**Background**
Warehouses that keep goods in stackable wire cages move and stack them with manned trucks, and drivers are hard to find. They need a driverless forklift that finds each cage with a vision sensor, carries it through ordinary aisles and sets it squarely on a stack. About 150 trucks a year are planned, for a middle-priced market.

**Goals**
- Carry and lift 1,200 kg at a load centre of 625 mm.
- Raise the fork tops to at least 2.5 m, loaded, within 25 s.
- Under a mezzanine with 2.3 m of headroom, raise the forks 1.1 m without the truck itself touching.
- Travel at 5.4 km/h on level floors.
- Work six hours between charges, and charge unattended at docks on either side.
- See the lower cage while another is on the forks.
- Let a person on foot take over and drive it.

**Constraints**
- The cages are 1,200 mm square. They stand on corner feet, with 100 mm free height underneath and 900 mm between the feet. Nothing thicker fits under them.
- Travelling with a cage, the truck may be no wider than the cage, 2.9 m long and 2.3 m high.
- Empty mass is at most 2.3 t, for the floors.
- Forks must interchange with hook-on forks to ISO 2328, class 2A.
- It shares aisles with people: ISO 3691-4 applies.
- It works indoors, on dry, flat concrete.
- The maker is an industrial truck builder. It has machining, sheet metal, welding, coating and assembly of its own, and the trade's usual suppliers of castings, forgings, mouldings, pressings, hydraulics, drives, batteries and electronics.

**Design reasoning**

**1. What the cage demands**

The cage stands in front of the load wheels, so its centre lies 725 mm ahead of their axle: 11.8 kN × 0.725 m = 8.6 kN·m tipping forward. That case, mast out and 1,200 kg on the forks, sizes the mast, rollers and ballast. Full height sizes the stability, and travel with the cage drawn in sizes the length.

**2. A mast that reaches, between two low legs**

- *Legs outside the cage.* Each leg with its wheel takes 140 mm, so the truck would be about 1,480 mm wide. The limit is 1,200.
- *A fixed mast ahead of the wheels.* On the same wheelbase it would be 2,957 mm long with a cage. The limit is 2,900, and a shorter wheelbase brings battery and ballast nearer to the load wheels, where they balance less.
- *A mast that moves 400 mm.* It picks up in front of the wheels, lifts the cage over the legs and draws it in. The length falls to 2,557 mm. This wins.

The truck stands on two load wheels and one steered drive wheel, 1,330 mm apart, so all three touch the floor without springs. Battery and six ballast plates sit behind the mast.

**3. Two stages, with the carriage rising first**

For fork tops at 2.5 m, a single rail would have to stand about 3 m high, over the 2.3 allowed. Two nested rails of 109 × 42 channel stand 1,968 mm high when down. The carriage climbs 1,400 mm inside them, then the inner mast rises 1,350.

Two chain cylinders of 45 bore lift the carriage at 2:1, which leaves 1,590 mm² working on it. Two rams with 30 mm rods lift the inner mast on 1,414 mm². One oil line feeds all four, and the larger area moves first, so no sequence valve is needed.

- Carriage: (1,200 + 183 kg) × 9.81 / 1,590 = 8.5 MPa.
- Inner mast: (1,200 + 183 + 139 kg) × 9.81 / 1,414 = 10.6 MPa. The masses are estimates.
- The relief valve opens at 12.2 MPa.
- Ram rod, 30 mm with a 14 mm bore, 1,731 long: it buckles at 26 kN and carries at most 8.6.
- Each leaf chain breaks at 48.9 kN and carries 6.8.
- At 14 l/min the stages run at 145 and 165 mm/s: 18 s in all.

**4. Rollers, tilt and reach**

Combined rollers take the fore-and-aft and side loads in one bearing. At rated load they press their rails with an estimated 765 MPa at most, and S355 bears 820. A pressure sensor stops any lift above 1,320 kg, but there the estimate is already 800. That doesn't show that the rails last: the contact has to be worked out with the channel's tolerances and run in an endurance test, and the remedy is a harder rail steel.

The mast hangs on two 40 mm trunnions, 915 mm up, and one cylinder pushes its foot.

- Tilt: the cage asks 11.8 kN × 0.925 m = 10.9 kN·m. A 50 bore at 11.5 MPa, 715 mm below the trunnions, gives 16.
- Reach: the cage puts about 64 kN on the reach rollers. At 2% rolling resistance that needs 1.3 kN, and two 40/25 cylinders give 17. Their rod eyes float 4 mm each way along their pins, so weld errors put no side load on the glands.

**5. One wheel that drives, steers and brakes**

- Traction: 3,230 kg at 2% resistance needs 634 N × 0.115 m = 73 N·m. A 1.5 kW motor through 24:1 gives 110 and runs the 230 mm wheel at 5.4 km/h.
- Steering: turning a 75 mm wide tyre on the spot under 14.7 kN at friction 0.7 needs about 14.7 kN × 0.7 × 0.075 / 4 = 190 N·m. A 400 W servo through 40:1 and a 112/20 gear pair gives 250.
- Load axle: at most 15.8 kN, 50 mm from its cheek, puts 126 MPa into a 40 mm axle of 42CrMo4.

**6. Eyes above and below the load**

A 3D camera on top of the carriage finds the cage. A cage on the forks stands in its way, so a second camera hangs between the forks and looks under the load at the cage below. A lidar on the tower navigates. Two scanners at the rear corners and a contact edge guard the normal travel direction. Forks first, with the load up or with the mast out, the safety controller holds 0.3 m/s.

**7. Power and lines**

A 24 V, 280 Ah battery rolls out to the right on two roller tracks. Charging contacts sit on both sides, each live only when docked there. Hoses and cables to the mast lie in one rolling bend of 80 mm radius. A spring reel pays out the carriage's cable.

**8. How it is made at 150 a year**

- *Frames:* S355 plate, laser cut (the 30 mm rear beam is flame cut) and welded. Stamping tools would not pay. Seats that must line up are machined after welding: slewing bearing, load axles, pin lugs and trunnion journals.
- *Rails:* sawn channel, notched and drilled.
- *Hubs, pins, glands and pistons:* turned.
- *Lift barrels:* sawn from honed tube, so no bore is machined along its length.
- *Steering gears:* hobbed; the pinion is hardened.
- *Hood, top cover, screen housing and tower head:* vacuum-formed ABS, drafted for the plug. Injection moulds this large would cost too much per truck.
- *Folded sheet:* skirt, column and brackets, in S235.
- *Bought:* forks, rollers, bearings, chains, tyres, gearboxes, motors, reach and tilt cylinders, power unit, valves, battery, controllers and sensors.

**9. Assembly and service**

1. Weld and coat the frames.
2. Raise the drive unit into the chassis from below. Lower in the ballast, then the steering gear and traction motor.
3. Fit the reach cylinders, slide in the reach frame from the front, pin the rods and close the rails.
4. Lower the carriage into the inner mast, and that into the outer mast.
5. Hang the mast on its trunnion blocks, then fit the tilt cylinder and load wheels.
6. Fit power unit, controllers, battery, electronics tray and tower.
7. Fit covers, scanners, bumper, forks and backrest.
8. Bleed, set zeros, calibrate the cameras and test the stop circuit.

To change the battery, take off the right panel, draw two plugs, unbolt one bar and pull the catch.

**10. Check against the brief**

| Target | Verdict |
|---|---|
| 1,200 kg at 625 mm | Drives and pressures suffice; stability and the rails' life to be tested |
| Fork tops 2.5 m | Met: 2,815 mm |
| Lift within 25 s | Met by calculation: 18 s |
| Forks up 1.1 m under 2.3 m | Met: highest point 2,037 mm, or about 2,047 with the mast tilted back |
| 5.4 km/h | Met by calculation |
| Six hours | To be tested: 6.7 kWh allows 1.1 kW on average |
| Charging on either side | Met: a 150 A contact plate on each side |
| See the lower cage | Camera in place; to be tested. How squarely it stacks isn't shown: the errors of camera, steering and mast must be added up |
| Person on foot | To be tested: the wired pendant has a stop and four hold-to-run keys, one each for forward, back, left and right. Three would leave one way without a key |
| Under the cage | Met: fork tops 65 mm up (limit 100), 680 mm over both (limit 900) |
| Width, length, height | Met: truck 1,025; with cage 2,557 long; 2,037 high |
| 2.3 t | Met on an estimate of 2,030 kg; to be weighed |
| ISO 2328, class 2A | Met: 407 mm over the bars |
| ISO 3691-4 | Not met: nothing detects people in forks-first travel, see below; the rest to be assessed |
| Middle price | Not costed: needs suppliers' prices and shop hours |

Trade-offs, whose hazards must be settled before release:
- Laden at full height, it tips at an estimated 5.5 degrees, so it needs flat floors. If the stability test fails, ballast must be added within the 270 kg left.
- The corner scanners stand outside the contact edge, so their own fields must stop the truck, and have to be sized from its stopping distance.
- Over the top 200 mm of lift the upper guide rollers no longer help, and the mast rollers carry alone; the rail test must include this.
- The drive gearbox hangs 35 mm above the floor.
- All braking goes through one tyre. Laden and reached out, that wheel keeps an estimated 405 kg, which is why the 0.3 m/s also holds whenever the mast is out. The laden stopping distance has to be measured.

The model doesn't show this change yet: it lacks scanners for forks-first travel.

To change before release:
- No scanner covers forks-first travel, and a cage at 0.3 m/s can still crush someone against a stack. Safety scanners that see past a carried cage must stop the truck in that direction too, and as they have to be muted while it closes up to a stack, people must be kept out of the stacking places while it works there, which the buyer has yet to agree to. Their place, guard, cables and fields have to be worked out: they must look under the cage's feet, and outside the load wheels the cage's width leaves (1,200 - 1,025) / 2 = 87 mm a side for a scanner 80 wide.

design.py (build123d, millimetres) builds the pieces and their assembly, and ends with product, the parts list, where each made piece names the folder of its shop programs. Its other words: bodies: what moves as one, the first standing still; joins: how the copies of a body hold; joints: a tree, each at 0 in the pose drawn; stops: copies that meet at the end of a range; loops: pins that close a linkage; couples: gears, screws, belts and cables; rolls: how it runs on the floor; cables: drawn only; order: each copy with the way it comes from, and how far; show: about six seconds of the product at work; along: threaded on before the wire is fixed; carries: the load of its use; yearly: how many are made in a year; spec: the ratings, loads, sizes and flows of such a product; drives: what moves each axis; tools: tool points with their payload. Part 1 of 7:

FILE: design.py
"""Driverless reach stacker with a cage-stacking camera: x to its right, y toward the fork tips, origin on the floor under the load axle."""

import functools
import math

from build123d import *


SIDES = (-1, 1)
RIGHT, LEFT, FRONT, REAR, UP, DOWN = (1, 0, 0), (-1, 0, 0), (0, 1, 0), (0, -1, 0), (0, 0, 1), (0, 0, -1)
PITCH = {3: 0.5, 4: 0.7, 5: 0.8, 6: 1, 8: 1.25, 10: 1.5, 12: 1.75, 14: 1.5, 16: 2, 18: 1.5, 20: 1.5, 22: 1.5, 35: 1.5, 48: 1.5}
CLEAR = {3: 3.4, 4: 4.5, 5: 5.5, 6: 6.6, 8: 9, 10: 11, 12: 13.5, 16: 17.5, 22: 22.5}

# Travels
STEER_RANGE, REACH_STROKE, TILT_RANGE, MAST_STROKE, FREE_STROKE = 90, 400, (-2, 6), 1350, 700
FORK_Z, FORK_LOWEST = 1400, 30
LOAD_CENTRE = 625  # of a 1200 cage that stands against the load wheels
FREE_OUT = (FORK_Z - FORK_LOWEST) / 2

# Legs and load wheels
LEG_RAIL = (145, 51, 18)  # rolled channel: back, flange, wall
OVERRUN = 2  # left at each end of the reach, where its cylinders bottom
LEG_IN, LEG_Z, LEG_T, LEG_TOP, LEG_FRONT, LEG_END = 372, 75, 16, 220, -135, -1320
LEG_X = LEG_IN + LEG_RAIL[1]
LEG_KNEE, LEG_HEEL = (-930, 2600), 282  # where the top edge starts to rise, and by what radius; its height at the rear end
LEG_OUT, REACH_Z = LEG_X + LEG_T, LEG_Z + LEG_RAIL[0] / 2
REACH_ROLLER, REACH_ROLLER_Y = (107.7, 55, 14, 31, 38.5, 41.7), (-204, -624)  # combined bearing 4.460: diameter, stub, its length, tread, face, height
REACH_ROLLER_D, REACH_STUB = REACH_ROLLER[:2]
LEG_RAIL_FRONT = REACH_ROLLER_Y[0] + REACH_ROLLER_D / 2 + OVERRUN
STOP_T, STOP_HOLES = 12, [(s * (LEG_RAIL[0] - LEG_RAIL[2]) / 2, 24) for s in SIDES]
WHEEL_D, WHEEL_W, WHEEL_X, WHEEL_HUB_D = 250, 90, 380, 202
TYRE_BAND, TYRE_PRESS = 4, 0.2  # the treads are bonded to steel bands, which are pressed on the hubs
AXLE_Z, AXLE_D, AXLE_HEAD, AXLE_PCD = WHEEL_D / 2, 40, (84, 8), 62
CHEEK_X, CHEEK_T, CHEEK_END, GUARD_Z, GUARD_T = 475, 25, -160, 254, 8
WHEEL_BEARING = (40, 80, 18)  # 6208
BEARING_X = (396, 448)

# Chassis, under the covers
FRAME_HALF, BULKHEAD_Y, BULKHEAD_T, SHELF_Z, SHELF_T, SHELF_END = 397, -1085, 20, 1040, 10, -1290
BAY_Y = BULKHEAD_Y - BULKHEAD_T
BATTERY_FLOOR_Z, BATTERY_FLOOR_T, WALL_Y, WALL_T = 270, 15, -740, 8
BED_Z, BED_H = BATTERY_FLOOR_Z + BATTERY_FLOOR_T, 30
BATTERY, BATTERY_Y, BATTERY_Z = (740, 310, 530), -905, BED_Z + BED_H
TRACK, TRACK_Y, TRACK_WALL = (736, 40, 26), [BATTERY_Y + s * 110 for s in SIDES], 3  # the battery rolls out to the right on two of these
TRACK_ROLLER, TRACK_PITCH, TRACK_ROLLERS, TRACK_SCREW_X = (26, 32, 8), 84, 9, 294
BATTERY_BAR, BATTERY_BAR_X, CATCH_AT, CATCH_RUN, CATCH_PITCH = (25, 270, 45), 384, (200, 700), 330, 1.5
BATTERY_BAR_HOLES, TRACK_HOLES = ([(x, y) for y in TRACK_Y] for x in (BATTERY_BAR_X, TRACK_SCREW_X))
FLOOR_Z, FLOOR_T, FLOOR_END, FLOOR_R = 80, 20, -1596, 55
FLOOR_TOP = FLOOR_Z + FLOOR_T
WEB_X, WEB_T, DECK_Z, DECK_T, DECK_END = 200, 20, 370, 25, -1569.3
DECK_TOP = DECK_Z + DECK_T
BALLAST_T, BALLAST_LAYERS, BALLAST_RODS = 125, 3, [(340, -1200), (290, -1440)]
BALLAST_TOP = FLOOR_TOP + BALLAST_LAYERS * BALLAST_T
FEED_HOSE, LIFT_HOSE, HOSE = 17, 14, 10  # thermoplastic hose SAE 100R18, bores 10, 8 and 5, which may be bent to radii of 50, 45 and 30
MAST_LINES = [(-148, 8), (-136, 6), (-98, HOSE), (-120, HOSE), (-166, FEED_HOSE)]  # cables and hoses to the mast: x, diameter
LOOP_X, LOOP_Z, LOOP_R, LOOP_Y, LOOP_CLAMP_Y, LOOP_CLAMP = (-188, -80), 88, 80, -600, -612, (20, 28)  # their one rolling bend
LOOP_TOP, LOOP_WALL, ELBOW_R, ELBOW_NUT = LOOP_Z + 2 * LOOP_R, 3, 16, 15
MAST_WINDOW, LOOP_SCREWS = (LOOP_X[0] + 6, LOOP_X[1] - 6, LOOP_Z - 11, LOOP_Z + 11, 8), [(x, LOOP_CLAMP_Y) for x in LOOP_X]
LOOP_SHELF_Z = LOOP_TOP - LOOP_CLAMP[1] / 2
TRAY_Z, TRAY_T, TRAY_RAIL_X = 895, 6, 250
TRAY_HOLES = [(s * TRAY_RAIL_X, y) for s in SIDES for y in (-1050, -795)]
PLATE_T, PLATE_HOLES = 10, [(x, z) for x in (-124, 352) for z in (670, 880)]
PUMP_AT, PUMP_HOLES, PUMP_TIES = (-258, 809), 82, [(s * 57, 70 + k * 48) for s in SIDES for k in SIDES]
BOARD, BOARD_AT, BOARD_LIFT = (100, 80, 1.6), (160, -840), 12
J_SUPPLY, J_SAFETY, J_COMPUTER, J_COILS, J_SIGNALS = (-32, 30), (-8, 30), (24, 30), (-22, -30), (22, -30)  # the relay board's sockets
BOARD_HOLES = [(sx * 45, sy * 35) for sx in SIDES for sy in SIDES]

# Flanged electrical units: body length, width, height; where on its plate; turned by
UNIT_EAR, UNIT_FLANGE = 14, 4
ON_POWER_PLATE = {"Traction controller": ((180, 140, 65), (-35, 775), 90), "Pump controller": ((180, 140, 65), (112, 775), 90),
                  "Main contactor": ((62, 58, 72), (240, 850), 0), "Second contactor": ((62, 58, 72), (240, 780), 0),
                  "Main fuse": ((80, 30, 35), (250, 710), 0), "Power terminal": ((80, 30, 26), (305, 805), 90),
                  "Steering fuse": ((36, 24, 35), (218, 674), 0), "Control fuse": ((36, 24, 35), (290, 674), 0),
                  "Precharge relay": ((36, 24, 35), (335, 714), 90), "Charge fuse": ((80, 30, 35), (345, 805), 90)}
ON_FRONT_WALL = {"Left charge contactor": ((50, 40, 50), (-325, 880), 0), "Right charge contactor": ((50, 40, 50), (-325, 945), 0)}
ON_BULKHEAD = {"Steering driver": ((110, 80, 40), (295, 580), 0), "Valve bank": ((175, 120, 80), (-33, 580), 0),
               "Reach encoder": ((60, 60, 42), (140, 160), 90)}
ON_TRAY = {"Vehicle computer": ((200, 120, 55), (-110, -985), 0), "Safety controller": ((110, 100, 45), (130, -985), 0),
           "Network switch": ((110, 70, 32), (-160, -820), 0), "Converter": ((100, 70, 35), (0, -820), 0)}
ON_MAST_FOOT = {"Height encoder": ((80, 80, 100), (-152, -71), 90)}
ON_FOOT_BEAM = {"Inclinometer": ((50, 40, 22), (130, 200), 0)}
ON_CARRIAGE = {"Carriage box": ((130, 80, 78), (0, 1745), 0)}
# Two connectors lie behind the right side panel, above the battery's way out. Each half: length, width, height; how far they go
# into each other; pitch of the poles
BATTERY_PAIR, CHARGE_PAIR = (125, 86, 34, 47, 35), (92, 71, 26, 25, 29)
BATTERY_SOCKET_AT, CHARGE_SOCKET_AT, SOCKET_HOLES = (317, BULKHEAD_Y + 5), (195, 945), [(20, 0), (50, 0)]
VALVE_PITCH, VALVE_ROWS, VALVE_UNION = 35, (20, 52), 16  # ports under the valve bank; column and row of each:
VALVE_PORTS, SENSOR_PORT = {"lift": [(-2, 0)], "tilt": [(0, 0), (-1, 0)], "left": [(-1, 1), (-2, 1)], "right": [(1, 0), (2, 0)]}, (2, 1)

# Skirt, corner scanners and bumper
REAR_Y, REAR_FLAT, FACET_ANGLE, CORNER_R = -1582, 238, 22, 56
SKIRT_HALF, SKIRT_Y, SKIRT_T, SKIRT_TOP, SKIRT_FRONT = 398, -1583, 5, 310, -1300
SKIRT_CORNER = SKIRT_Y + (SKIRT_HALF - REAR_FLAT) * math.tan(math.radians(FACET_ANGLE))
CORNER_AT = (SKIRT_HALF - CORNER_R, SKIRT_CORNER + CORNER_R * math.tan(math.radians(45 - FACET_ANGLE / 2)))
SKIRT_SCREW_Y, SKIRT_SCREW_RUN, SKIRT_SCREW_Z, SKIRT_VENT = -1365, 43, 185, (90, 126)  # the vent: half its width, its top
SERVICE_T, SERVICE_HOLES = 2, [(s * 137, z) for s in SIDES for z in (131, 284)]
SCANNER, SCANNER_OUT, SCANNER_Z, SCANNER_PLATE_T, SCANNER_GUARD_T, SCANNER_CABLE_Z = (80, 80, 60), 100, 220, 5, 3, 190
POST_AT, POST_D, GUARD_HOLE_Y = (413, -1468), 22, 22  # seen from the optic a post reaches 3.6 degrees outward: it hides nothing that the leg's 5 do not
BUMPER_Z, BUMPER_H, BUMPER_T, BUMPER_SINK, BUMPER_FRONT = 68, 40, 6, 13.5, -790
BUMPER_RUBBER = (8, 30)  # the contact edge's depth at the sides and across the rear
BUMPER_SCREW_Z, BUMPER_SIDE_Y, BUMPER_REAR_X = FLOOR_Z + FLOOR_T / 2, (-840, -1170, -1480), range(-360, 361, 180)

# Covers: side profiles (y, z) on the centre line, each from its rim to the seam
BODY_HALF, COVER_WALL, COVER_DRAFT, SEAM_Y, HOOD_Z, TOP_RIM_Z, TOP_Z = 404, 3.2, 2.5, -1228, 312, 985, 1116
LEAN = math.tan(math.radians(COVER_DRAFT))
EDGE_WIDTH, EDGE_DROP, FRONT_ROUND = 46, 28, 18
HOOD_PROFILE = [(REAR_Y, HOOD_Z), (-1579, 420), (-1572, 530), (-1554, 690), (-1525, 850), (-1494, 970), (-1459, 1045), (-1400, 1092),
                (-1320, 1110), (SEAM_Y - 1, TOP_Z)]
TOP_PROFILE = [(-738, TOP_RIM_Z), (-742, 1012), (-758, 1041), (-800, 1063), (-880, 1082), (-1000, 1101), (-1120, 1112), (SEAM_Y + 1, TOP_Z)]
RECESS_Z, RECESS_DEPTH, RECESS_FLANK, RECESS_HALF = 475, 9, 30, (178, 245)
HOOD_SCREW_X, HOOD_SCREW_RUN, STOP_BUTTON_X, STOP_BUTTON_RUN, STAND_TUBE = 148, 67, 336, -24, (48, 42)
DIMPLE, GRIP_RECESS = (18, 5), (70, 12)  # a hood screw sits in a cone: floor, depth; the top cover dips to the finger slot: run, depth
HOOD_NOTCHES = [(-112, 112, -1254), (124, 246, -1252), (-216, -176, -1248)]  # column, finger slot, vent: from x, to x, as far as y
TOP_NOTCH, NOTCH_R = (-112, 112, -1161), 5
STRAP_T, STRAP_Z, STRAP_HOLES_Y = 5, 1005, (-1050, -830)
PANEL_X, PANEL_T, TAB_T, TAB_HOLE_X, TAB_Z = BODY_HALF + 1, 3, 4, 383, (420, 880)
PANEL_OUT = PANEL_X + PANEL_T
KNOB_AT, HOOD_TAB_X, HOOD_TAB_T = (-1256, 1018), 388.5, 8
KNOB_RIM, KNOB_BOSS, KNOB_SLOT, KNOB_STUD = (48, 6), (38, 16), (4, 24, 3), 25  # diameter, height; the slot's width, length, depth
CHARGER, CHARGER_AT, CONTACT_T, WINDOW_PLAY = (195, 100, 20), (-850, 366), 5, 2
CONTACT_X = BATTERY_BAR_X + BATTERY_BAR[0] / 2 + CONTACT_T
CHARGER_SCREWS, CHARGER_STUDS = [(su * 76, sv * 24) for su in SIDES for sv in SIDES], [(0, s * 24) for s in SIDES]
PHOTOCELL, PHOTOCELLS_AT, PHOTOCELL_HOLES, PAD_T = (32, 22, 16), [(-808, 499), (-875, 499)], [(s * 10, 0) for s in SIDES], 3

# Drive unit
DRIVE_Y, DRIVE_D, DRIVE_W, DRIVE_HUB_D, DRIVE_PILOT, DRIVE_PCD, DRIVE_WEB = -1330, 230, 75, 182, 60, 86, (-2, 12)
DRIVE_Z, IDLER_X, HELICAL_RATIO, BEVEL_RATIO, PLANETARY_RATIO = DRIVE_D / 2, 85, 5, 4.8, 40
GEAR_MODULE, RING_TEETH, PINION_TEETH, BACKLASH, GEAR_Z, GEAR_T = 3, 112, 20, 0.2, 302, 30
NECK_D, MOTOR_Z, MOTOR_L, MOTOR_PCD, BRAKE_L, BRAKE_PCD = 186, 400, 240, 168, 45, 112
SLEW_INNER_PCD, SLEW_OUTER_PCD, SLEW_H, DECK_HOLE, DOG_R, STEER_STOP, STEER_STOP_R = 214, 268, 35, 244, 155, 25, 166
SLEW_D, SLEW_PILOT = 290, 3  # the outer ring sits so deep in the deck
PINION_OUT = GEAR_MODULE * (RING_TEETH + PINION_TEETH) / 2
PINION_AT = (PINION_OUT * math.cos(math.pi / 4), DRIVE_Y + PINION_OUT * math.sin(math.pi / 4))
PINION_Z, PINION_FACE, PINION_BORE, PINION_WASHER, KEY, KEYWAY = GEAR_Z - 2, 34, 22, (36, 5), (6, 6, 28), 2.8
SWITCH_GAP, DOG_H = 2, 8  # from each inductive switch's face to its target; the dog's head
HOME_SWITCH_OUT = DECK_TOP - GEAR_Z - GEAR_T - DOG_H - SWITCH_GAP
PLANETARY_PILOT, PLANETARY_L, PLANETARY_PCD, SERVO_L, SERVO_PCD = 70, 100, 102, 130, 100

# Reach frame and tilt
REACH_SIDE_X, REACH_SIDE_T, REACH_SIDE_Z, REACH_BASE = 338, 25, 90, (100, 255)
REACH_END = BULKHEAD_Y + REACH_STROKE + OVERRUN
CROSS_Y, CROSS_T, CROSS_SILL, BEAM_T = -295, 15, (175, 140), 30  # the sill of the cross plate's window: half its width, its height
# Each reach cylinder swings in two blocks on the bulkhead, and its ball eye floats along a pin
REACH_CYL_X, REACH_CYL_Z, REACH_PIN_D, REACH_COLLAR = 250, 160, 25, (62, 56, 28)
SWING_BLOCK, SWING_D, SWING_BOLTS, SWING_PLAY = (40, 64, 20), 20, 22, 0.5
REACH_LUG, REACH_LUG_GAP, REACH_EYE = (35, 28, 12), 28, (56, 20)  # lug: reach, radius, thickness
SWING_Y, REACH_PIN_Y = BULKHEAD_Y + SWING_BLOCK[0] / 2, CROSS_Y - CROSS_T - REACH_LUG[0]
TRUNNION, TRUNNION_D, BUSH_D, TRUNNION_BLOCK, BLOCK_BOLTS = (-200, 915), 40, 48, (126, 90, 35), 45
BLOCK_SEAT, BLOCK_MID = TRUNNION[1] - TRUNNION_BLOCK[1] / 2, TRUNNION_BLOCK[2] - REACH_SIDE_T / 2
TRUNNION_FLANGE, TRUNNION_BEVEL, TRUNNION_ROOT = 80, (10.5, 6), 1  # the pin's flange; width and depth of its weld bevels
TILT_Z, LUG_REACH, LUG_T, LUG_GAP, TILT_PIN_D = 200, 45, 15, 32, 25

# Mast
MAST_RAIL = (109, 42, 15)
RAIL_Y, OUTER_X, INNER_X, FOOT_Z, FOOT_T, RAIL_Z, OUTER_TOP, INNER_TOP = -79, 320, 274, 95, 25, 70, 1960, 1968
RAIL_BACK, FOOT_TOP = RAIL_Y - MAST_RAIL[0] / 2, FOOT_Z + FOOT_T
RAIL_FRONT, ROLLER = RAIL_BACK + MAST_RAIL[0], (77.7, 40, 15, 23, 29.1, 30.7)  # combined bearing: diameter, stub, its length, tread, face, height
ROLLER_D, ROLLER_STUB, STUB_BEVEL, ROLLER_IN = *ROLLER[:2], 5, 20  # at the top of a lift the upper roller's axis is so far within its rail
MAST_ROLLERS_Z = (RAIL_Z + 40, OUTER_TOP - ROLLER_IN - MAST_STROKE)
FOOT_TONGUE, FOOT_CHEEK = 200, (-50, 75, 200)  # the rails pass down beside the foot plate's tongue; the cheek's front, bottom and top
# The top of the outer mast guides the inner rails too: a roller in front, a pad behind and beside
GUIDE_ROLLER, GUIDE_COLLAR, GUIDE_STUD, GUIDE_LUG = (47, 24), (24, 18), (20, 40), (80, 25)  # eccentric cam follower NUKRE 47
GUIDE_GAP = 1.5  # set by feeler, with the inner rail midway in its play: over the top 200 of the lift the mast rollers alone carry
GUIDE_AT = (INNER_X + 1, RAIL_FRONT + GUIDE_ROLLER[0] / 2 + GUIDE_GAP, 1905)
WEAR_Z, WEAR_H, WEAR_T, WEAR_FINGER, WEAR_PLAY, WEAR_SCREW_X, WEAR_SCREWS_UP = 1820, 50, 12, 13, 0.3, OUTER_X - MAST_RAIL[2] / 2, (10, 40)
WEAR_SET, WEAR_NOTCH, WEAR_END, JACK = 3, 4, OUTER_X + 6, (10, 40)  # a jack screw sets each pad 3 in or out, in a notch of the flange's tip
JACK_AT = (RAIL_BACK - WEAR_T / 2, WEAR_Z + WEAR_H / 2)
FOOT_BEAM_Y, FOOT_BEAM_T, FOOT_BEAM_TOP, FOOT_BEAM_HOLE, TRUNNION_PLATE_T = -240, 20, 238, (65, 160), 15
TILT_EYES = (REACH_END + BEAM_T + LUG_REACH, FOOT_BEAM_Y - FOOT_BEAM_T - LUG_REACH)
MID_TIE_Z, MID_TIE, MID_TIE_Y, UPPER_TIE_Z, UPPER_TIE_T = 1018, (50, 25), -270, 1660, 20
MID_TIE_TOP, UPPER_TIE_TOP = MID_TIE_Z + MID_TIE[1], UPPER_TIE_Z + UPPER_TIE_T
BAND_X, BAND_Y, BAND_T, BAND_Z, EAR_T, GUSSET_X, GUSSET_T = 380, -300, 8, (1875, INNER_TOP), 12, 342, 12
BAND_END, BAND_NOSE = -60, (70, 36)  # the lower corner of each end is cut off: length, height
EAR_Z = (BAND_Z[0] + BAND_NOSE[1], OUTER_TOP - EAR_T)
LOWER_TIE_Z, TIE_T, TIE_Y, BRACKET_Z, BRACKET_T = 175, 25, (-200, -234), 988, 15
TOP_TIE_Z = INNER_TOP - TIE_T
CLAMP_ASIDE, CLAMP_UP, CLAMP_H = 13, 18, 28
PIPE_D, PIPE_R, PIPE_Z, PIPE_X, PIPE_Y, PIPE_END_Z, PIPE_CLAMPS_X, PIPE_STAY_Z = 12, 30, MID_TIE_TOP + CLAMP_UP, -390, -82, 420, (-250, 110), 470
PIPE_JOG, PIPE_JOG_Z, FOOT_PIPE_X, FOOT_PIPE_END, FOOT_CLAMP_X, UNION_L, UNION_SOCKET = 8, (585, 535), -329, -120, -150, 30, 8
# The foot pipe's jog: where it starts, how far it leads forward; its rear corner is cut off, across and along
FOOT_JOG_Z, FOOT_JOG_AHEAD, FOOT_PIPE_CORNER = 375, 20, (75, 50)
HOSE_CLAMP_X = 150  # holds the left ram's hose behind the lower tie's way
PIPE_WALL, BRANCH_D, BRANCH_R, BRANCH_UP, BRANCH_CLAMP_Z, BRANCH_Z, RAM_LINE_Y = 1, 10, 25, 9, 640, 230, -250  # to the right ram
MANIFOLD, MANIFOLD_X, MANIFOLD_BOLTS, SPOT_FACE = (90, 50, 36), 210, [(s * 30, s * 17) for s in SIDES], 1
SWITCH_PITCH, SWITCH_L, MAST_SWITCH_AT = 1, 66, (-65, 188)  # beside the hoses' bend; sees the lower tie
MAST_SWITCH_OUT = TIE_Y[1] - FOOT_BEAM_Y + FOOT_BEAM_T - SWITCH_GAP
STUD_UNION_L, BURST_VALVE_L = 20, 26
PIPE_START, BRANCH_START = (MANIFOLD_X + s * (MANIFOLD[0] / 2 - SPOT_FACE + STUD_UNION_L - UNION_SOCKET) for s in SIDES)
REEL_D, REEL_X, REEL_AT, REEL_HOLES = 150, (88, 120, 170), (-60, 202), [(78, -100), (78, -35)]  # pays out the carriage's cable
REEL_OUTLET, STAY_Z, STAY_T, GRIP_PITCH = (150, -125), 1700, 8, 1.5

# Lift cylinders, all four with one barrel size, rod size and gland
BARREL_D, BORE, ROD_D, ROD_LEAD, BASE_H, BASE_SPIGOT, PLUG_H, PORT_Z = 55, 45, 30, (1.5, 0.75, 2.8), 40, (24, 18), 10, 22
BASE_WASHER, PORT_FLAT, VENT_Z, VENT_SINK = (40, 6), (25, 24.5), 6.5, (10, 6)
BONDED_SEAL, BANJO_SEAL, BLEED_SEAL = (18, 12.7, 1.5), (24, 16.7, 1.5), (9, 5.7, 1)
GLAND_THREAD, GLAND_IN, GLAND_D, GLAND_HEAD, PISTON_L, PISTON_SOCKET = 48, 40, 58, 30, 36, 6
MOUTH, GLAND_SEAT = (20, 24.5), 45.3  # a barrel's end: depths of its thread and of the core bore; the ground seat under them
MAIN_AT, MAIN_BARREL_L, MAIN_LUG_ANGLE, LUG_HOLE_R, MAIN_LUG_T = (291, -164), 1620, -65, 47, 10
MAIN_GLAND_Z, MAIN_PISTON_Z = FOOT_TOP + BASE_H + MAIN_BARREL_L, FOOT_TOP + BASE_H + PLUG_H
BANJO_D, BANJO_HEXAGON, BANJO_RING, HOSE_SLOT = 20, 10.5, (34, 22), 18
MAIN_ROD_Z, MAIN_ROD_TOP = MAIN_PISTON_Z + PISTON_L - PISTON_SOCKET, TOP_TIE_Z - BANJO_HEXAGON - BANJO_SEAL[2]
STOP_TUBE, STOP_TUBE_L = (42, 33), MAIN_GLAND_Z - GLAND_IN - MAST_STROKE - MAIN_PISTON_Z - PISTON_L
BYPASS_D, BYPASS_UP = 8, (40, 60)  # cross holes through stop tube and rod, above the guide: 200 mm2 for the 146 cm3/s that leave the annulus
FREE_AT, FREE_BASE_Z, ANCHOR_LUG_T = (230, -170), LOWER_TIE_Z + TIE_T, 20
SHEAVE_ANGLE, FREE_LUG_ANGLE, HOSE_ANGLE, FREE_PORT_TURN, LEFT_PORT_TURN = -50, -155, -100, 75, 30
FREE_BARREL_L = PLUG_H + PISTON_L + FREE_STROKE + GLAND_IN
FREE_GLAND_Z, FREE_PISTON_Z, FREE_ROD_L = FREE_BASE_Z + BASE_H + FREE_BARREL_L, FREE_BASE_Z + BASE_H + PLUG_H + FREE_OUT, 780
CLEVIS_Z = FREE_PISTON_Z + PISTON_L - PISTON_SOCKET + FREE_ROD_L
CLEVIS_R, CLEVIS_SINK, CLEVIS_Y, CLEVIS_SLOT = 11, 13, (-25.5, 22.5), (-18.2, 15.2)  # across the sheave, from the rod's axis outboard
CLEVIS, CLEVIS_BASE, CLEVIS_PIN_Z, SHEAVE_PIN_D = (40, CLEVIS_Y[1] - CLEVIS_Y[0], 172), 28, 102, 25
KEEPER_T, KEEPER_PLAY, KEEPER_HOLES = 4, 1.5, [(0, (outside + inside) / 2) for outside, inside in zip(CLEVIS_Y, CLEVIS_SLOT)]
CHAIN_SWITCH, CHAIN_SWITCH_OUT, CHAIN_SWITCH_HOLES, FEELER_D = (50, 30, 16), 28, [(12, s * 10) for s in SIDES], 10  # so far from the chain's middle
SHEAVE_R, SHEAVE_IN, SHEAVE_BEARING = 60, -17.5, (25, 47, 29)
CHAIN = (15.875, 15, 15.4)  # leaf chain LH1023, 48.9 kN against 6.8 kN a side: pitch, height, width
ANCHOR_RISE, ANCHOR_STUD, NUT_12 = 56, (26, 39), 10.8  # the stud's thread, above and below its lug's top, takes up the chain's stretch

# Carriage to ISO 2328 class 2A: 407 over the bars, 16 mm lips 13 high, 76 above the forks' underside
FORK, FORK_X, FORK_FACE, FORK_TIP = (35, 100, 1070), 290, 100, 14
CLASS_H, CLASS_LIP, CLASS_LIP_H, CLASS_CLEAR, FORK_BAR_H, CARRIAGE_HALF, CARRIAGE_WIDE = 407, 16, 13, 76, 80, 350, 385
BAR_Y, BAR_Z, CARRIAGE_T = FORK_FACE - FORK[0], FORK_Z + CLASS_CLEAR, 20
CARRIAGE_Y = BAR_Y - CLASS_LIP
CARRIAGE_BACK, CARRIAGE_SIDE_X, CHAIN_LUG_Z, LIFT_RANGE = CARRIAGE_Y - CARRIAGE_T, 207, 1600, (-2 * FREE_OUT, 2 * (FREE_STROKE - FREE_OUT))
CARRIAGE_ROLLERS_Z = (RAIL_Z + 30 - LIFT_RANGE[0], INNER_TOP - ROLLER_IN - LIFT_RANGE[1])
# Side play: the welded carriage is measured against its inner mast, and shims of 0 to 2 in steps of 0.1 go under its rollers' collars
ROLLER_SHIM = (ROLLER_STUB, 50, 1)
# A dog on each side of the carriage runs between two blocks on the inner rail's front flange
DOG, DOG_T, DOG_HOLES, REST_BLOCK = (-20, 22, 1820, 1880), 16, [(4, 1835), (4, 1865)], (25, 40, 12)
NOTCH_W, HOOK_TOP, HOOK_PLAY, LOCK_Y, GROOVE_W, GROOVE_DEPTH, TIP_POCKET = 14, 525, 1.5, -43, 6, 8, (40, 18)
FORK_GROOVE = [(FORK[2] + 5, 28), (1000, 28, 200), (550, 17.5, 200), (-17.5, 17.5, 40), (-17.5, 150)]
REST_BAR, REST_Y, REST_HALF, REST_TOP, REST_LOW, REST_RAIL_Z, REST_BARS, REST_PITCH, REST_R = (8, 35), 55, 463, 2291, 1790, 2014, 6, 142, (45, 65)
REST_POST_T, REST_BOLTS_Z = 12, (1725, 1845)
REST_TAB, REST_TAB_Z = (110, 44, 3), 1967  # on the right post, behind the hoop: reach, width, thickness
CAMERA, CAMERA_Z, STAND_T, STAND_HOLES, SMALL_CAMERA = (95, 80, 41), 1906, 4, [(s * 40, 1835) for s in SIDES], (92, 47, 51)
CARRIAGE_LOW, TIP_LEAD_AT, SIGHT_WINDOW, SIGHT_HOLE = BAR_Z + CLASS_LIP_H, (165, 1690), (18, 48, 1583, 1626, 5), (-10, 1566)
PALLET_CAMERA_AT, PALLET_CAMERA_TILT, HANGER_T = (0, 36, FORK_Z + 37), 15, 3  # between the forks at their narrowest: it looks under the load
SKID_Y, SKID_Z, SKID_T = (4, 70), FORK_Z + 2, 4
HANGER_HOLES = [(PALLET_CAMERA_AT[0] + s * 25, CARRIAGE_Y - CARRIAGE_T / 2) for s in SIDES]

# Tower
COLUMN_Y, COLUMN_Z, COLUMN_HALF, COLUMN_T = (-1250, -1165), (SHELF_Z + SHELF_T + 10, 1958), (111, 68), 3
COLUMN_LEAN = math.degrees(math.atan2(COLUMN_HALF[0] - COLUMN_HALF[1], COLUMN_Z[1] - COLUMN_Z[0]))
COLUMN_MID, CAP_T, TOWER_BOLTS = sum(COLUMN_Y) / 2, 8, [(s * 128, y) for s in SIDES for y in (-1270, -1142)]
SCREEN_Z, SCREEN_HALF, SCREEN_DEPTH, SHELL_WALL, CARRIER_T = (1199, 1528), (188, 170), (82, 60), 3, 3
SCREEN_BACK, SHELL_DRAFT, SHELL_POST_D, INSERT = COLUMN_Y[0] - CARRIER_T, 3, 14, (5, 8)  # posts are glued into the formed shells
RIM_GAP, WALL_PLAY = 0.3, 0.35  # a shell stands on its posts, not on its trimmed rim; room for the scatter of its wall
SWITCH_GASKET, LAMP_GASKET, GASKET_SQUEEZED = (28, 22.2, 1.5), (60, 22.2, 1.5), 1.3  # under the heads of the 22 mm devices
SCREEN_LEAN = math.degrees(math.atan2(SCREEN_DEPTH[0] - SCREEN_DEPTH[1], SCREEN_Z[1] - SCREEN_Z[0]))
SCREEN_BOSSES, PANEL_UP, BEZEL, DISPLAY = [(s * x, z) for s in SIDES for x, z in ((160, 1223), (143, 1504))], 191, (282, 184, 7), (223, 126)
BEZEL_SCREWS, BUTTON_UP, BUTTON_X, LEDS_X, KEY_SWITCH_Z = [(su * 135, sv * 86) for su in SIDES for sv in SIDES], 36, 135, (-69, -23, 23, 69), 1248
HEAD_Z, HEAD_H, HEAD_TIP_H, HEAD_Y, HEAD_PLATE_T = 1864, 100, 67, -1345, 6
HEAD_PLAN = [(0, HEAD_Y), (185, HEAD_Y, 14), (228, -1122, 12), (188, -1114, 12), (135, COLUMN_Y[0] - 1, 6), (0, COLUMN_Y[0] - 1)]
HEAD_BOSSES, LAMP_RUN, LAMP_UP, SPEAKER_X, SPEAKER_HOLE_X = [(55, -1322), (176, -1268)], 108, 50, 125, 25
GRILLE_RINGS, GRILLE_SLOT, GRILLE_EYE, GRILLE_DEPTH = ((20, 3), (36, 4)), 6, 12, 9  # rings: radius, slots
TOWER_WINDOW = (-80, 80, COLUMN_Y[0] + 12, COLUMN_Y[1] - 12, 15)  # cable way through shelf and foot
COLUMN_PORTS = [(0, 1390, 40), (0, HEAD_Z + 45, 24), (0, 1775, 14)]  # for the cables to screen, head and camera: x, z, diameter
LIDAR_HOLES, OBSTACLE_AT, OBSTACLE_TILT, BRACKET_HOLES = [(s * 50, COLUMN_MID) for s in SIDES], (-1322, 1802), 35, [(s * 25, 1825) for s in SIDES]
PENDANT_Z, CRADLE_T, CRADLE_HALF, CRADLE_BACK, CRADLE_WING, CORD_DOWN, CORD_HOLE = 1590, 2, 23, 88, (-16, 24, 17), 105, 10  # wing: from, to, height
PENDANT_HEEL, PENDANT_KNEE, PENDANT_LEAN, PENDANT_MID, MAGNET_X = -31, 37, 14, 60, 9
PENDANT_ROWS = [(0, 67, 75, 10), (14, 72, 81, 11), (32, 74, 84, 10), (56, 73, 82, 8), (78, 71, 78, 5)]  # its head: out, width, height, corner
GRIP_W, GRIP_FOOT, GRIP_OUT, GRIP_ROUND, GRIP_GLAND = 36, -66, (50, 70), 4, (10, 8)
KEYPAD, KEYPAD_KEY, PENDANT_STOP = (66, 73, 1.5), (13, 15, 3), (28, 8)
KEYPAD_AT = [(0, 21), (0, -5), (0, -27), (-20, -16), (20, -16)]  # the stop, then the keys for forward, back, left and right
CLINCH = {4: (5.4, 7.9), 5: (6.4, 8.7)}  # self-clinching nuts: hole, body


# ---------------------------------------------------------------- features used by many pieces

def polar(r, angle, at=(0, 0)):
    return at[0] + r * math.cos(math.radians(angle)), at[1] + r * math.sin(math.radians(angle))


def bolt_circle(pcd, count, start=0, at=(0, 0)):
    return [polar(pcd / 2, start + 360 * k / count, at) for k in range(count)]


def mirrored(points):
    """The points on the left, then as given on the right."""
    return [(s * p[0], *p[1:]) for s in SIDES for p in points]


def both_halves(*half):
    """A whole outline from its right half."""
    return [*half, *((-p[0], *p[1:]) for p in reversed(half))]


def path(corners, close=False):
    """Lines through corners (u, v), rounded where a corner is (u, v, radius)."""
    points, ends = [Vector(*c[:2]) for c in corners], []
    for k, (p, c) in enumerate(zip(points, corners)):
        if len(c) < 3:
            ends.append((p, None, p))
            continue
        a, b = (points[k - 1] - p).normalized(), (points[(k + 1) % len(points)] - p).normalized()
        half = math.radians(a.get_angle(b)) / 2
        ends.append((p + a * c[2] / math.tan(half), p + (a + b).normalized() * c[2] * (1 / math.sin(half) - 1), p + b * c[2] / math.tan(half)))
    edges = []
    for k, (start, middle, end) in enumerate(ends):
        if middle is not None:
            edges.append(Edge.make_three_point_arc(start, middle, end))
        if (close or k < len(ends) - 1) and (ends[(k + 1) % len(ends)][0] - end).length > 1e-6:
            edges.append(Edge.make_line(end, ends[(k + 1) % len(ends)][0]))
    return Wire(edges)


def outline(*corners, mode=Mode.ADD):
    """Adds a closed outline to the sketch in hand."""
    area = sum(a[0] * b[1] - a[1] * b[0] for a, b in zip(corners, corners[1:] + corners[:1]))
    add(Face(path(corners if area > 0 else corners[::-1], close=True)), mode=mode)


def patch(u0, u1, v0, v1, r=0, mode=Mode.ADD):
    outline(*((u, v, r) if r else (u, v) for u, v in ((u0, v0), (u1, v0), (u1, v1), (u0, v1))), mode=mode)


def window(u0, u1, v0, v1, r):
    patch(u0, u1, v0, v1, r, Mode.SUBTRACT)


def holes(d, points):
    with Locations(*points):
        Circle(d / 2, mode=Mode.SUBTRACT)


def inset(corners, by):
    """An open run of corners moved to its left, as the other face of a bent strip."""
    moved = []
    for k, c in enumerate(corners):
        p = Vector(*c[:2])
        ways = [w.normalized() for w in ([p - Vector(*corners[k - 1][:2])] if k else [])
                + ([Vector(*corners[k + 1][:2]) - p] if k < len(corners) - 1 else [])]
        a, b = (Vector(-w.Y, w.X) for w in (ways[0], ways[-1]))
        q = p + (a + b) * by / (1 + a.dot(b))
        moved.append((q.X, q.Y, c[2] - math.copysign(1, ways[0].cross(ways[-1]).Z) * by) if len(c) > 2 else (q.X, q.Y))
    return moved


def strip(corners, t):
    """Adds the section of a bent strip, t thick to the left of its run."""
    outline(*corners, *reversed(inset(corners, t)))


def block(x0, x1, y0, y1, z0, z1, mode=Mode.ADD):
    with Locations((x0, y0, z0)):
        Box(x1 - x0, y1 - y0, z1 - z0, align=Align.MIN, mode=mode)


def seat(origin, out, x_dir=None):
    """A place on a face, with z pointing out of it."""
    return Location(Plane(origin=origin, x_dir=x_dir, z_dir=out))


def seats(points, z, out=UP):
    return [seat((*p, z), out, RIGHT) for p in points]


def drum(d, z0, z1, places=((0, 0, 0),), mode=Mode.ADD):
    with Locations(*places), Locations((0, 0, z0)):
        Cylinder(d / 2, z1 - z0, align=(Align.CENTER, Align.CENTER, Align.MIN), mode=mode)


def bore(d, z0, z1, places=((0, 0, 0),)):
    drum(d, z0, z1, places, Mode.SUBTRACT)


def turned(*profile, places=((0, 0, 0),), mode=Mode.ADD):
    """Revolves corners (r, z) about the z axis of each place."""
    with Locations(*places):
        add(Solid.revolve(Plane.XZ * Face(path(profile, close=True)), 360, Axis.Z), mode=mode)


def tap_drill(d):
    return {8: 6.8, 12: 10.2}.get(d, round(d - PITCH[d], 1))


def tapped(d, depth, places):
    """Blind threads at the major diameter, each with its tap drill's run-out and point."""
    r, deep = tap_drill(d) / 2, depth + 3 * PITCH[d]
    turned((0, 0), (d / 2, 0), (d / 2, -depth), (r, -depth), (r, -deep), (0, -deep - r / math.tan(math.radians(59))),
           places=places, mode=Mode.SUBTRACT)


def lead_in_bore(d, length, at, lead=1):
    """A through bore from z = 0 with a chamfer at its upper mouth."""
    turned((0, 0), (d / 2, 0), (d / 2, length - lead), (d / 2 + lead, length), (0, length), places=[at], mode=Mode.SUBTRACT)


def channel(back, flange, wall):
    outline(*both_halves((back / 2, 0), (back / 2, flange), (back / 2 - wall, flange), (back / 2 - wall, wall)))


def gear_outline(teeth, turn):
    """Adds 20 degree involute teeth; turn is the angle of the first tooth's middle."""
    pitch, pressure = GEAR_MODULE * teeth / 2, math.radians(20)
    base, tip, root = pitch * math.cos(pressure), pitch + GEAR_MODULE, pitch - 1.25 * GEAR_MODULE
    involute = lambda a: math.tan(a) - a
    half = lambda r: math.degrees((math.pi * GEAR_MODULE / 2 - BACKLASH) / (2 * pitch) + involute(pressure) - involute(math.acos(min(base / r, 1))))
    low, edges = max(base, root), []
    for k in range(teeth):
        at = lambda r, s, k=k: Vector(*polar(r, turn + 360 * k / teeth + s * half(r)))
        for s in SIDES:
            edges.append(Edge.make_three_point_arc(at(low, s), at((low + tip) / 2, s), at(tip, s)))
            if low > root:
                edges.append(Edge.make_line(at(root, s), at(low, s)))
        edges += [Edge.make_line(at(tip, -1), at(tip, 1)), Edge.make_line(at(root, 1), at(root, -1, k + 1))]
    face = Face(Wire(edges))
    add(face if face.normal_at().Z > 0 else -face)


def unit_holes(size):
    """Screw holes in the two ears of a flanged unit: four in a large one."""
    x = (size[0] + UNIT_EAR) / 2
    return [(s * x, y) for s in SIDES for y in ((-size[1] / 2 + 12, size[1] / 2 - 12) if size[1] > 100 else (0,))]


def unit_points(units):
    return [tuple((Pos(*at) * Rot(0, 0, turn) * Pos(*p)).position)[:2] for size, at, turn in units.values() for p in unit_holes(size)]


# ---------------------------------------------------------------- the covers' skin

def ease(f):
    """A smooth step from 0 to 1."""
    return (1 - math.cos(math.pi * min(max(f, 0), 1))) / 2


def set_back(x):
    """How far the rear lies forward of its middle at x: flat, then a facet, then a round corner."""
    a, blend = math.radians(FACET_ANGLE), 20
    corner = BODY_HALF - CORNER_R * (1 - math.sin(a))
    if x > corner:
        return (corner - REAR_FLAT) * math.tan(a) + CORNER_R * math.cos(a) - math.sqrt(max(CORNER_R ** 2 - (x - BODY_HALF + CORNER_R) ** 2, 0))
    return math.tan(a) * (x - REAR_FLAT if x > REAR_FLAT + blend else max(x - REAR_FLAT + blend, 0) ** 2 / (4 * blend))


def edge_round(x):
    """0 on the flat of the top, 1 where it has rolled over into the side."""
    return 1 - math.sqrt(max(1 - (max(x - BODY_HALF + EDGE_WIDTH, 0) / EDGE_WIDTH) ** 2, 0))


def hood_point(x, p, inward):
    """Where the profile's point p lies at x: sunk in the rear panel, set back at the corners, drafted at the sides."""
    high = (p.Z - HOOD_Z) / (TOP_Z - HOOD_Z)
    half = RECESS_HALF[0] + (RECESS_HALF[1] - RECESS_HALF[0]) * high
    sunk = ease((half - abs(x)) / RECESS_FLANK + 0.5) * ease((p.Z - RECESS_Z) / RECESS_FLANK + 0.5) * ease((SEAM_Y - 30 - p.Y) / 150)
    q = p + inward * RECESS_DEPTH * sunk
    y = q.Y + set_back(abs(x)) * (HOOD_PROFILE[-1][0] - p.Y) / (HOOD_PROFILE[-1][0] - REAR_Y)
    return Vector(x * (1 + (y - SEAM_Y) * LEAN / BODY_HALF), y, q.Z - EDGE_DROP * edge_round(abs(x)) * high)


def top_point(x, p, inward):
    roll = edge_round(abs(x))
    z = p.Z - EDGE_DROP * roll * (p.Z - TOP_RIM_Z) / (TOP_Z - TOP_RIM_Z)
    return Vector(x * (1 - (z - TOP_RIM_Z) * LEAN / BODY_HALF),
                  p.Y - FRONT_ROUND * roll * (p.Y - TOP_PROFILE[-1][0]) / (TOP_PROFILE[0][0] - TOP_PROFILE[-1][0]), z)


def profile_line(profile):
    return Edge.make_spline([Vector(0, y, z) for y, z in profile])


def cover_seat(profile, run, x):
    """A place on a cover's outer face, so far along its profile (from the seam, if negative)."""
    line = profile_line(profile)
    f = run / line.length % 1
    p, out = line @ f, (line % f).cross(Vector(RIGHT))
    return seat((x, p.Y, p.Z), out * math.copysign(1, out.dot(p - Vector(0, SEAM_Y, HOOD_Z))), RIGHT)


def cover_skin(profile, point, runs, flats, heel, wall):
    """A smooth solid lofted across the truck through ribs that follow a side profile from the rim's plane to the seam's;
    heel is the (y, z) where those planes meet. With a wall, the room inside."""
    line = profile_line(profile)
    frame = lambda s: (line @ (s / line.length), (line % (s / line.length)).cross(Vector(RIGHT)))
    runs = [s for s in runs if s < line.length - 10] + [line.length - 0.2]
    frames = [(frame(s), frame(s + 0.1)) for s in runs]
    across = [*flats, *(BODY_HALF - CORNER_R * (1 - math.sin(math.radians(a))) for a in range(15, 91, 15))]
    ribs = []
    for x in [-x for x in across[:0:-1]] + across:
        at_side, points = abs(x) > BODY_HALF - 0.01, []
        a, b, c = (point(x, *frames[k][0]) for k in (0, 9, -1))
        side = (b - a).cross(c - a).normalized()
        for here, ahead in frames:
            p = point(x, *here)
            normal = side if at_side else (point(x - math.copysign(0.02, x), *here) - p).cross(point(x, *ahead) - p).normalized()
            points.append(p - normal * math.copysign(wall, normal.dot(p - Vector(0, *heel))))
        points[0], points[-1] = Vector(points[0].X, points[0].Y, heel[1]), Vector(points[-1].X, heel[0], points[-1].Z)
        if at_side:
            onto = lambda p: p - Vector(side.dot(p - points[9]) / side.X, 0, 0)
            points, corner = [onto(p) for p in points], onto(Vector(0, *heel))
        ribs.append(Edge.make_spline(points, parameters=runs))
    skin = Shell.make_loft([Wire([rib]) for rib in ribs]).face()
    corners, faces = [Vector(-corner.X, *heel), corner], [skin]
    for edge in skin.edges():
        ends = [corners[(edge @ k).X > 0] for k in (0, 1)]
        rim = [edge @ 1, ends[1], *([ends[0]] if ends[0] != ends[1] else []), edge @ 0]
        faces.append(Face(Wire([edge, *(Edge.make_line(a, b) for a, b in zip(rim, rim[1:]))])))
    return Solid(Shell(faces)).fix()


@functools.cache
def hood_skin(wall=0):
    runs = [0, 40, 80, 113, 133, *range(143, 189, 8), 198, 223, *range(258, 670, 35), *range(678, 1200, 25)]
    return cover_skin(HOOD_PROFILE, hood_point, runs, [0, 60, 110, 145, *range(162, 275, 8), 290, 315, 340], (SEAM_Y - 1, HOOD_Z), wall)


@functools.cache
def top_skin(wall=0):
    return cover_skin(TOP_PROFILE, top_point, [*range(0, 170, 12), *range(180, 700, 35)], [0, 40, 80, 120, 160, 200, 240, 275, 305, 328, 345],
                      (SEAM_Y + 1, TOP_RIM_Z), wall)


# ---------------------------------------------------------------- places that several pieces share

HOOD_SEATS = [cover_seat(HOOD_PROFILE, HOOD_SCREW_RUN, s * HOOD_SCREW_X) * Pos(0, 0, -DIMPLE[1]) for s in SIDES]
STOP_SEATS = [cover_seat(TOP_PROFILE, STOP_BUTTON_RUN, s * STOP_BUTTON_X) for s in SIDES]
TOP_SIDE_X = BODY_HALF - (STRAP_Z - TOP_RIM_Z) * LEAN
TOP_SEATS = [seat((s * TOP_SIDE_X, y, STRAP_Z), (s, 0, LEAN), FRONT) for s in SIDES for y in STRAP_HOLES_Y]
CORNERS = [Pos(s * CORNER_AT[0], CORNER_AT[1]) * Rot(0, 0, -90 + s * 45) for s in SIDES]  # x points out across the corner
SKIRT_RUN = both_halves((REAR_FLAT, SKIRT_Y, 13), (SKIRT_HALF, SKIRT_CORNER, CORNER_R), (SKIRT_HALF, SKIRT_FRONT))
SKIRT_RUN = SKIRT_RUN[3:] + SKIRT_RUN[:3]
FACET = Pos(REAR_FLAT, SKIRT_Y) * Rot(0, 0, FACET_ANGLE)  # x runs along the right facet
SKIRT_SEATS = [seat((s * at.X, at.Y, SKIRT_SCREW_Z), (s * out.X, out.Y, 0)) for s in SIDES  # holes of the welding jig, closed by screws
               for at, out in ((Vector(SKIRT_HALF, SKIRT_SCREW_Y), Vector(RIGHT)), ((FACET * Pos(SKIRT_SCREW_RUN, 0)).position, -Plane(FACET).y_dir))]
BUMPER_RUN = [(LEG_OUT, BUMPER_FRONT), (LEG_OUT, FLOOR_END, FLOOR_R), (-LEG_OUT, FLOOR_END, FLOOR_R), (-LEG_OUT, BUMPER_FRONT)]
BUMPER_SEATS = [seat((s * LEG_OUT, y, BUMPER_SCREW_Z), (s, 0, 0)) for s in SIDES
                for y in BUMPER_SIDE_Y] + [seat((x, FLOOR_END, BUMPER_SCREW_Z), REAR) for x in BUMPER_REAR_X]
SWING_X = [s * REACH_CYL_X + k * ((REACH_COLLAR[0] + SWING_BLOCK[2]) / 2 + SWING_PLAY) for s in SIDES for k in SIDES]
SWING_HOLES = [(x, REACH_CYL_Z + k * SWING_BOLTS) for x in SWING_X for k in SIDES]
DRIVE_AT = (0, DRIVE_Y)
PLANETARY_BOLTS = bolt_circle(PLANETARY_PCD, 4, 0, PINION_AT)
STEER_STOPS = [Pos(*DRIVE_AT) * Rot(0, 0, -90 + s * (STEER_RANGE + 8)) * Pos(STEER_STOP_R, 0, DECK_Z - SLEW_H) for s in SIDES]
HOME_AT = polar(DOG_R, -90, DRIVE_AT)
MAIN_LUG_HOLE, FREE_LUG_HOLE, HOSE_AT = polar(LUG_HOLE_R, MAIN_LUG_ANGLE, MAIN_AT), polar(LUG_HOLE_R, FREE_LUG_ANGLE,
    FREE_AT), polar(LUG_HOLE_R, HOSE_ANGLE, FREE_AT)
CHAIN_REAR, CHAIN_FRONT = polar(SHEAVE_R, SHEAVE_ANGLE, FREE_AT), polar(-SHEAVE_R, SHEAVE_ANGLE, FREE_AT)

CHAIN_SWITCHES = [Pos(s * CHAIN_FRONT[0], CHAIN_FRONT[1], STAY_Z + STAY_T) * Rot(0, 0, 90 + s * (90 + SHEAVE_ANGLE)) * Pos(CHAIN_SWITCH_OUT, 0)
                  for s in SIDES]  # x points away from the chain, in its sheave's plane
SCREEN_FACE = Pos(0, SCREEN_BACK - SCREEN_DEPTH[0], SCREEN_Z[0]) * Rot(90 - SCREEN_LEAN, 0, 0)
SCREEN_SIDE = (SCREEN_HALF[0] - SCREEN_HALF[1]) / (SCREEN_Z[1] - SCREEN_Z[0])
SHELL_LEAN = math.tan(math.radians(SHELL_DRAFT))
KEY_SEAT = seat((-SCREEN_HALF[0] + (KEY_SWITCH_Z - SCREEN_Z[0]) * SCREEN_SIDE + 37 * SHELL_LEAN, SCREEN_BACK - 37, KEY_SWITCH_Z),
                (-1, -SHELL_LEAN, SCREEN_SIDE))
TOUCH, BUTTONS, LEDS = SCREEN_FACE * Pos(0, PANEL_UP), [SCREEN_FACE * Pos(s * BUTTON_X, BUTTON_UP)
                                                        for s in SIDES], [SCREEN_FACE * Pos(x, BUTTON_UP) for x in LEDS_X]
SCREEN_HOLES = {CLEAR[22]: [*BUTTONS, KEY_SEAT], 8.2: LEDS, CLEAR[3]: [TOUCH * Pos(*h) for h in BEZEL_SCREWS]}
SCREEN_TIPS = [seat((x, SCREEN_BACK, z), FRONT, UP) for x, z in SCREEN_BOSSES]
SCREEN_WINDOW, SCREEN_WINDOW_Z = (260, 164, 4), (TOUCH * Pos(0, 0, -SHELL_WALL / 2)).position.Z
WING = (Vector(*HEAD_PLAN[2][:2]) - Vector(*HEAD_PLAN[1][:2])).normalized()
LAMP_AT = Vector(*HEAD_PLAN[1][:2], HEAD_Z + LAMP_UP) + WING * LAMP_RUN - Vector(WING.Y, -WING.X) * LAMP_UP * SHELL_LEAN
LAMP_SEATS = [seat((s * LAMP_AT.X, LAMP_AT.Y, LAMP_AT.Z), (s * WING.Y, -WING.X, SHELL_LEAN)) for s in SIDES]
HEAD_HOLES = {CLEAR[22]: [Pos(0, 0, -HEAD_Z) * lamp for lamp in LAMP_SEATS],  # lamps, microphone, cables
              8: [seat((40, HEAD_Y + 76 * SHELL_LEAN, 76), REAR)],
              COLUMN_PORTS[1][2]: [seat((0, HEAD_PLAN[-1][1] - 1.5, COLUMN_PORTS[1][1] - HEAD_Z), FRONT)]}
# y up the column's left side
CRADLE_SEAT = Pos(-COLUMN_HALF[0], COLUMN_MID, COLUMN_Z[0]) * Rot(0, COLUMN_LEAN, 0) * seat((0, 0, PENDANT_Z - COLUMN_Z[0]), LEFT, REAR)
CRADLE_HOLES = [(0, s * 18) for s in SIDES]
PENDANT_BACK = Pos(0, PENDANT_KNEE, CRADLE_T) * Rot(PENDANT_LEAN, 0, 0)  # where its head lies on the cradle
PENDANT_FACE = PENDANT_BACK * Pos(0, PENDANT_MID, PENDANT_ROWS[-1][0])
KEYPAD_SEATS = [PENDANT_FACE * Pos(*at, KEYPAD[2]) for at in KEYPAD_AT]
CORD_SEAT = seat((0, GRIP_FOOT, sum(GRIP_OUT) / 2), REAR)
MAGNETS = seats(mirrored([(MAGNET_X, 0)]), CRADLE_T) + [PENDANT_BACK * Pos(*at) for at in mirrored([(MAGNET_X, PENDANT_MID + s * 17) for s in SIDES])]


# ---------------------------------------------------------------- chassis, each plate on XY as it is cut

def make_leg_plate():
    with BuildPart() as p:
        with BuildSketch():
            outline((LEG_FRONT, 92), (LEG_FRONT, LEG_TOP), (LEG_KNEE[0], LEG_TOP, LEG_KNEE[1]), (LEG_END, LEG_HEEL, 18), (LEG_END, BUMPER_Z),
                    (BUMPER_FRONT, BUMPER_Z, 20), (BUMPER_FRONT + 30, 92, 20))
            holes(6, [(y, BUMPER_SCREW_Z) for y in BUMPER_SIDE_Y if y > LEG_END])
        extrude(amount=LEG_T)
    return p.part


def make_reach_rail():
    with BuildPart() as p:
        with BuildSketch():
            channel(*LEG_RAIL)
        extrude(amount=LEG_RAIL_FRONT - BULKHEAD_Y)
        tapped(8, 22, seats(STOP_HOLES, 0, DOWN))
    return p.part


def make_reach_stop():
    # closes the rail's mouth behind the load wheel
    with BuildPart() as p:
        with BuildSketch():
            patch(-LEG_RAIL[0] / 2 - 4, LEG_RAIL[0] / 2 + 4, 10, LEG_RAIL[1], 4)
            holes(CLEAR[8], STOP_HOLES)
        extrude(amount=STOP_T)
    return p.part


def make_wheel_block():
    with BuildPart() as p:
        with BuildSketch():
            patch(LEG_OUT, CHEEK_X, 92, GUARD_Z)
        extrude(amount=LEG_FRONT - CHEEK_END)
    return p.part


def make_wheel_cheek():
    with BuildPart() as p:
        with BuildSketch():
            outline((CHEEK_END, GUARD_Z), (28, GUARD_Z, 40), (88, 165, 90), (58, 48, 70), (-105, 48, 60), (CHEEK_END, 92))
            holes(8, bolt_circle(AXLE_PCD, 4, 45, (0, AXLE_Z)))
            holes(AXLE_D, [(0, AXLE_Z)])
        extrude(amount=CHEEK_T)
    return p.part


def make_wheel_guard():
    with BuildPart() as p:
        with BuildSketch():
            outline((LEG_IN, CHEEK_END, 6), (CHEEK_X + CHEEK_T, CHEEK_END), (CHEEK_X + CHEEK_T, 5), (LEG_IN, 5, 20))
        extrude(amount=GUARD_T)
    return p.part


def make_sill():
    with BuildPart() as p:
        with BuildSketch():
            patch(BULKHEAD_Y, WALL_Y, LEG_Z + LEG_RAIL[0], BATTERY_FLOOR_Z)
        extrude(amount=FRAME_HALF - LEG_IN)
    return p.part


def make_battery_floor():
    with BuildPart() as p:
        with BuildSketch():
            patch(-FRAME_HALF, FRAME_HALF, BULKHEAD_Y, WALL_Y)
            holes(8, mirrored(BATTERY_BAR_HOLES))
            holes(6, mirrored(TRACK_HOLES))
        extrude(amount=BATTERY_FLOOR_T)
    return p.part


def make_battery_guide():
    # keeps the battery against the front wall, with a lead-in at each end
    face = BATTERY_Y - BATTERY[1] / 2 - 2
    with BuildPart() as p:
        with BuildSketch():
            outline(*both_halves((FRAME_HALF - 27, BULKHEAD_Y), (FRAME_HALF - 27, face - 8), (FRAME_HALF - 60, face)))
        extrude(amount=STOP_T)
    return p.part


def make_battery_bar():
    # keeps the battery from rolling out sideways
    with BuildPart() as p:
        with BuildSketch():
            Rectangle(*BATTERY_BAR[:2])
            holes(CLEAR[8], [(0, y - BATTERY_Y) for y in TRACK_Y])
        extrude(amount=BATTERY_BAR[2])
    return p.part


def make_contact_carrier():
    # stands on the battery bar and comes out with it
    (y, z), half = CHARGER_AT, CHARGER[0] / 2 + 2
    with BuildPart() as p:
        with BuildSketch():
            with Locations((y, 0)):
                outline(*both_halves((70, BED_Z + 12), (half, z - CHARGER[1] / 2, 10), (half, z + CHARGER[1] / 2, 20), (62, PHOTOCELLS_AT[0][1] + 18, 10)))
            with Locations(CHARGER_AT):
                holes(CLEAR[5], CHARGER_SCREWS)
                holes(18, CHARGER_STUDS)
            with Locations(*PHOTOCELLS_AT):
                holes(CLEAR[3], PHOTOCELL_HOLES)
            holes(6, PHOTOCELLS_AT)
        extrude(amount=CONTACT_T)
    return p.part
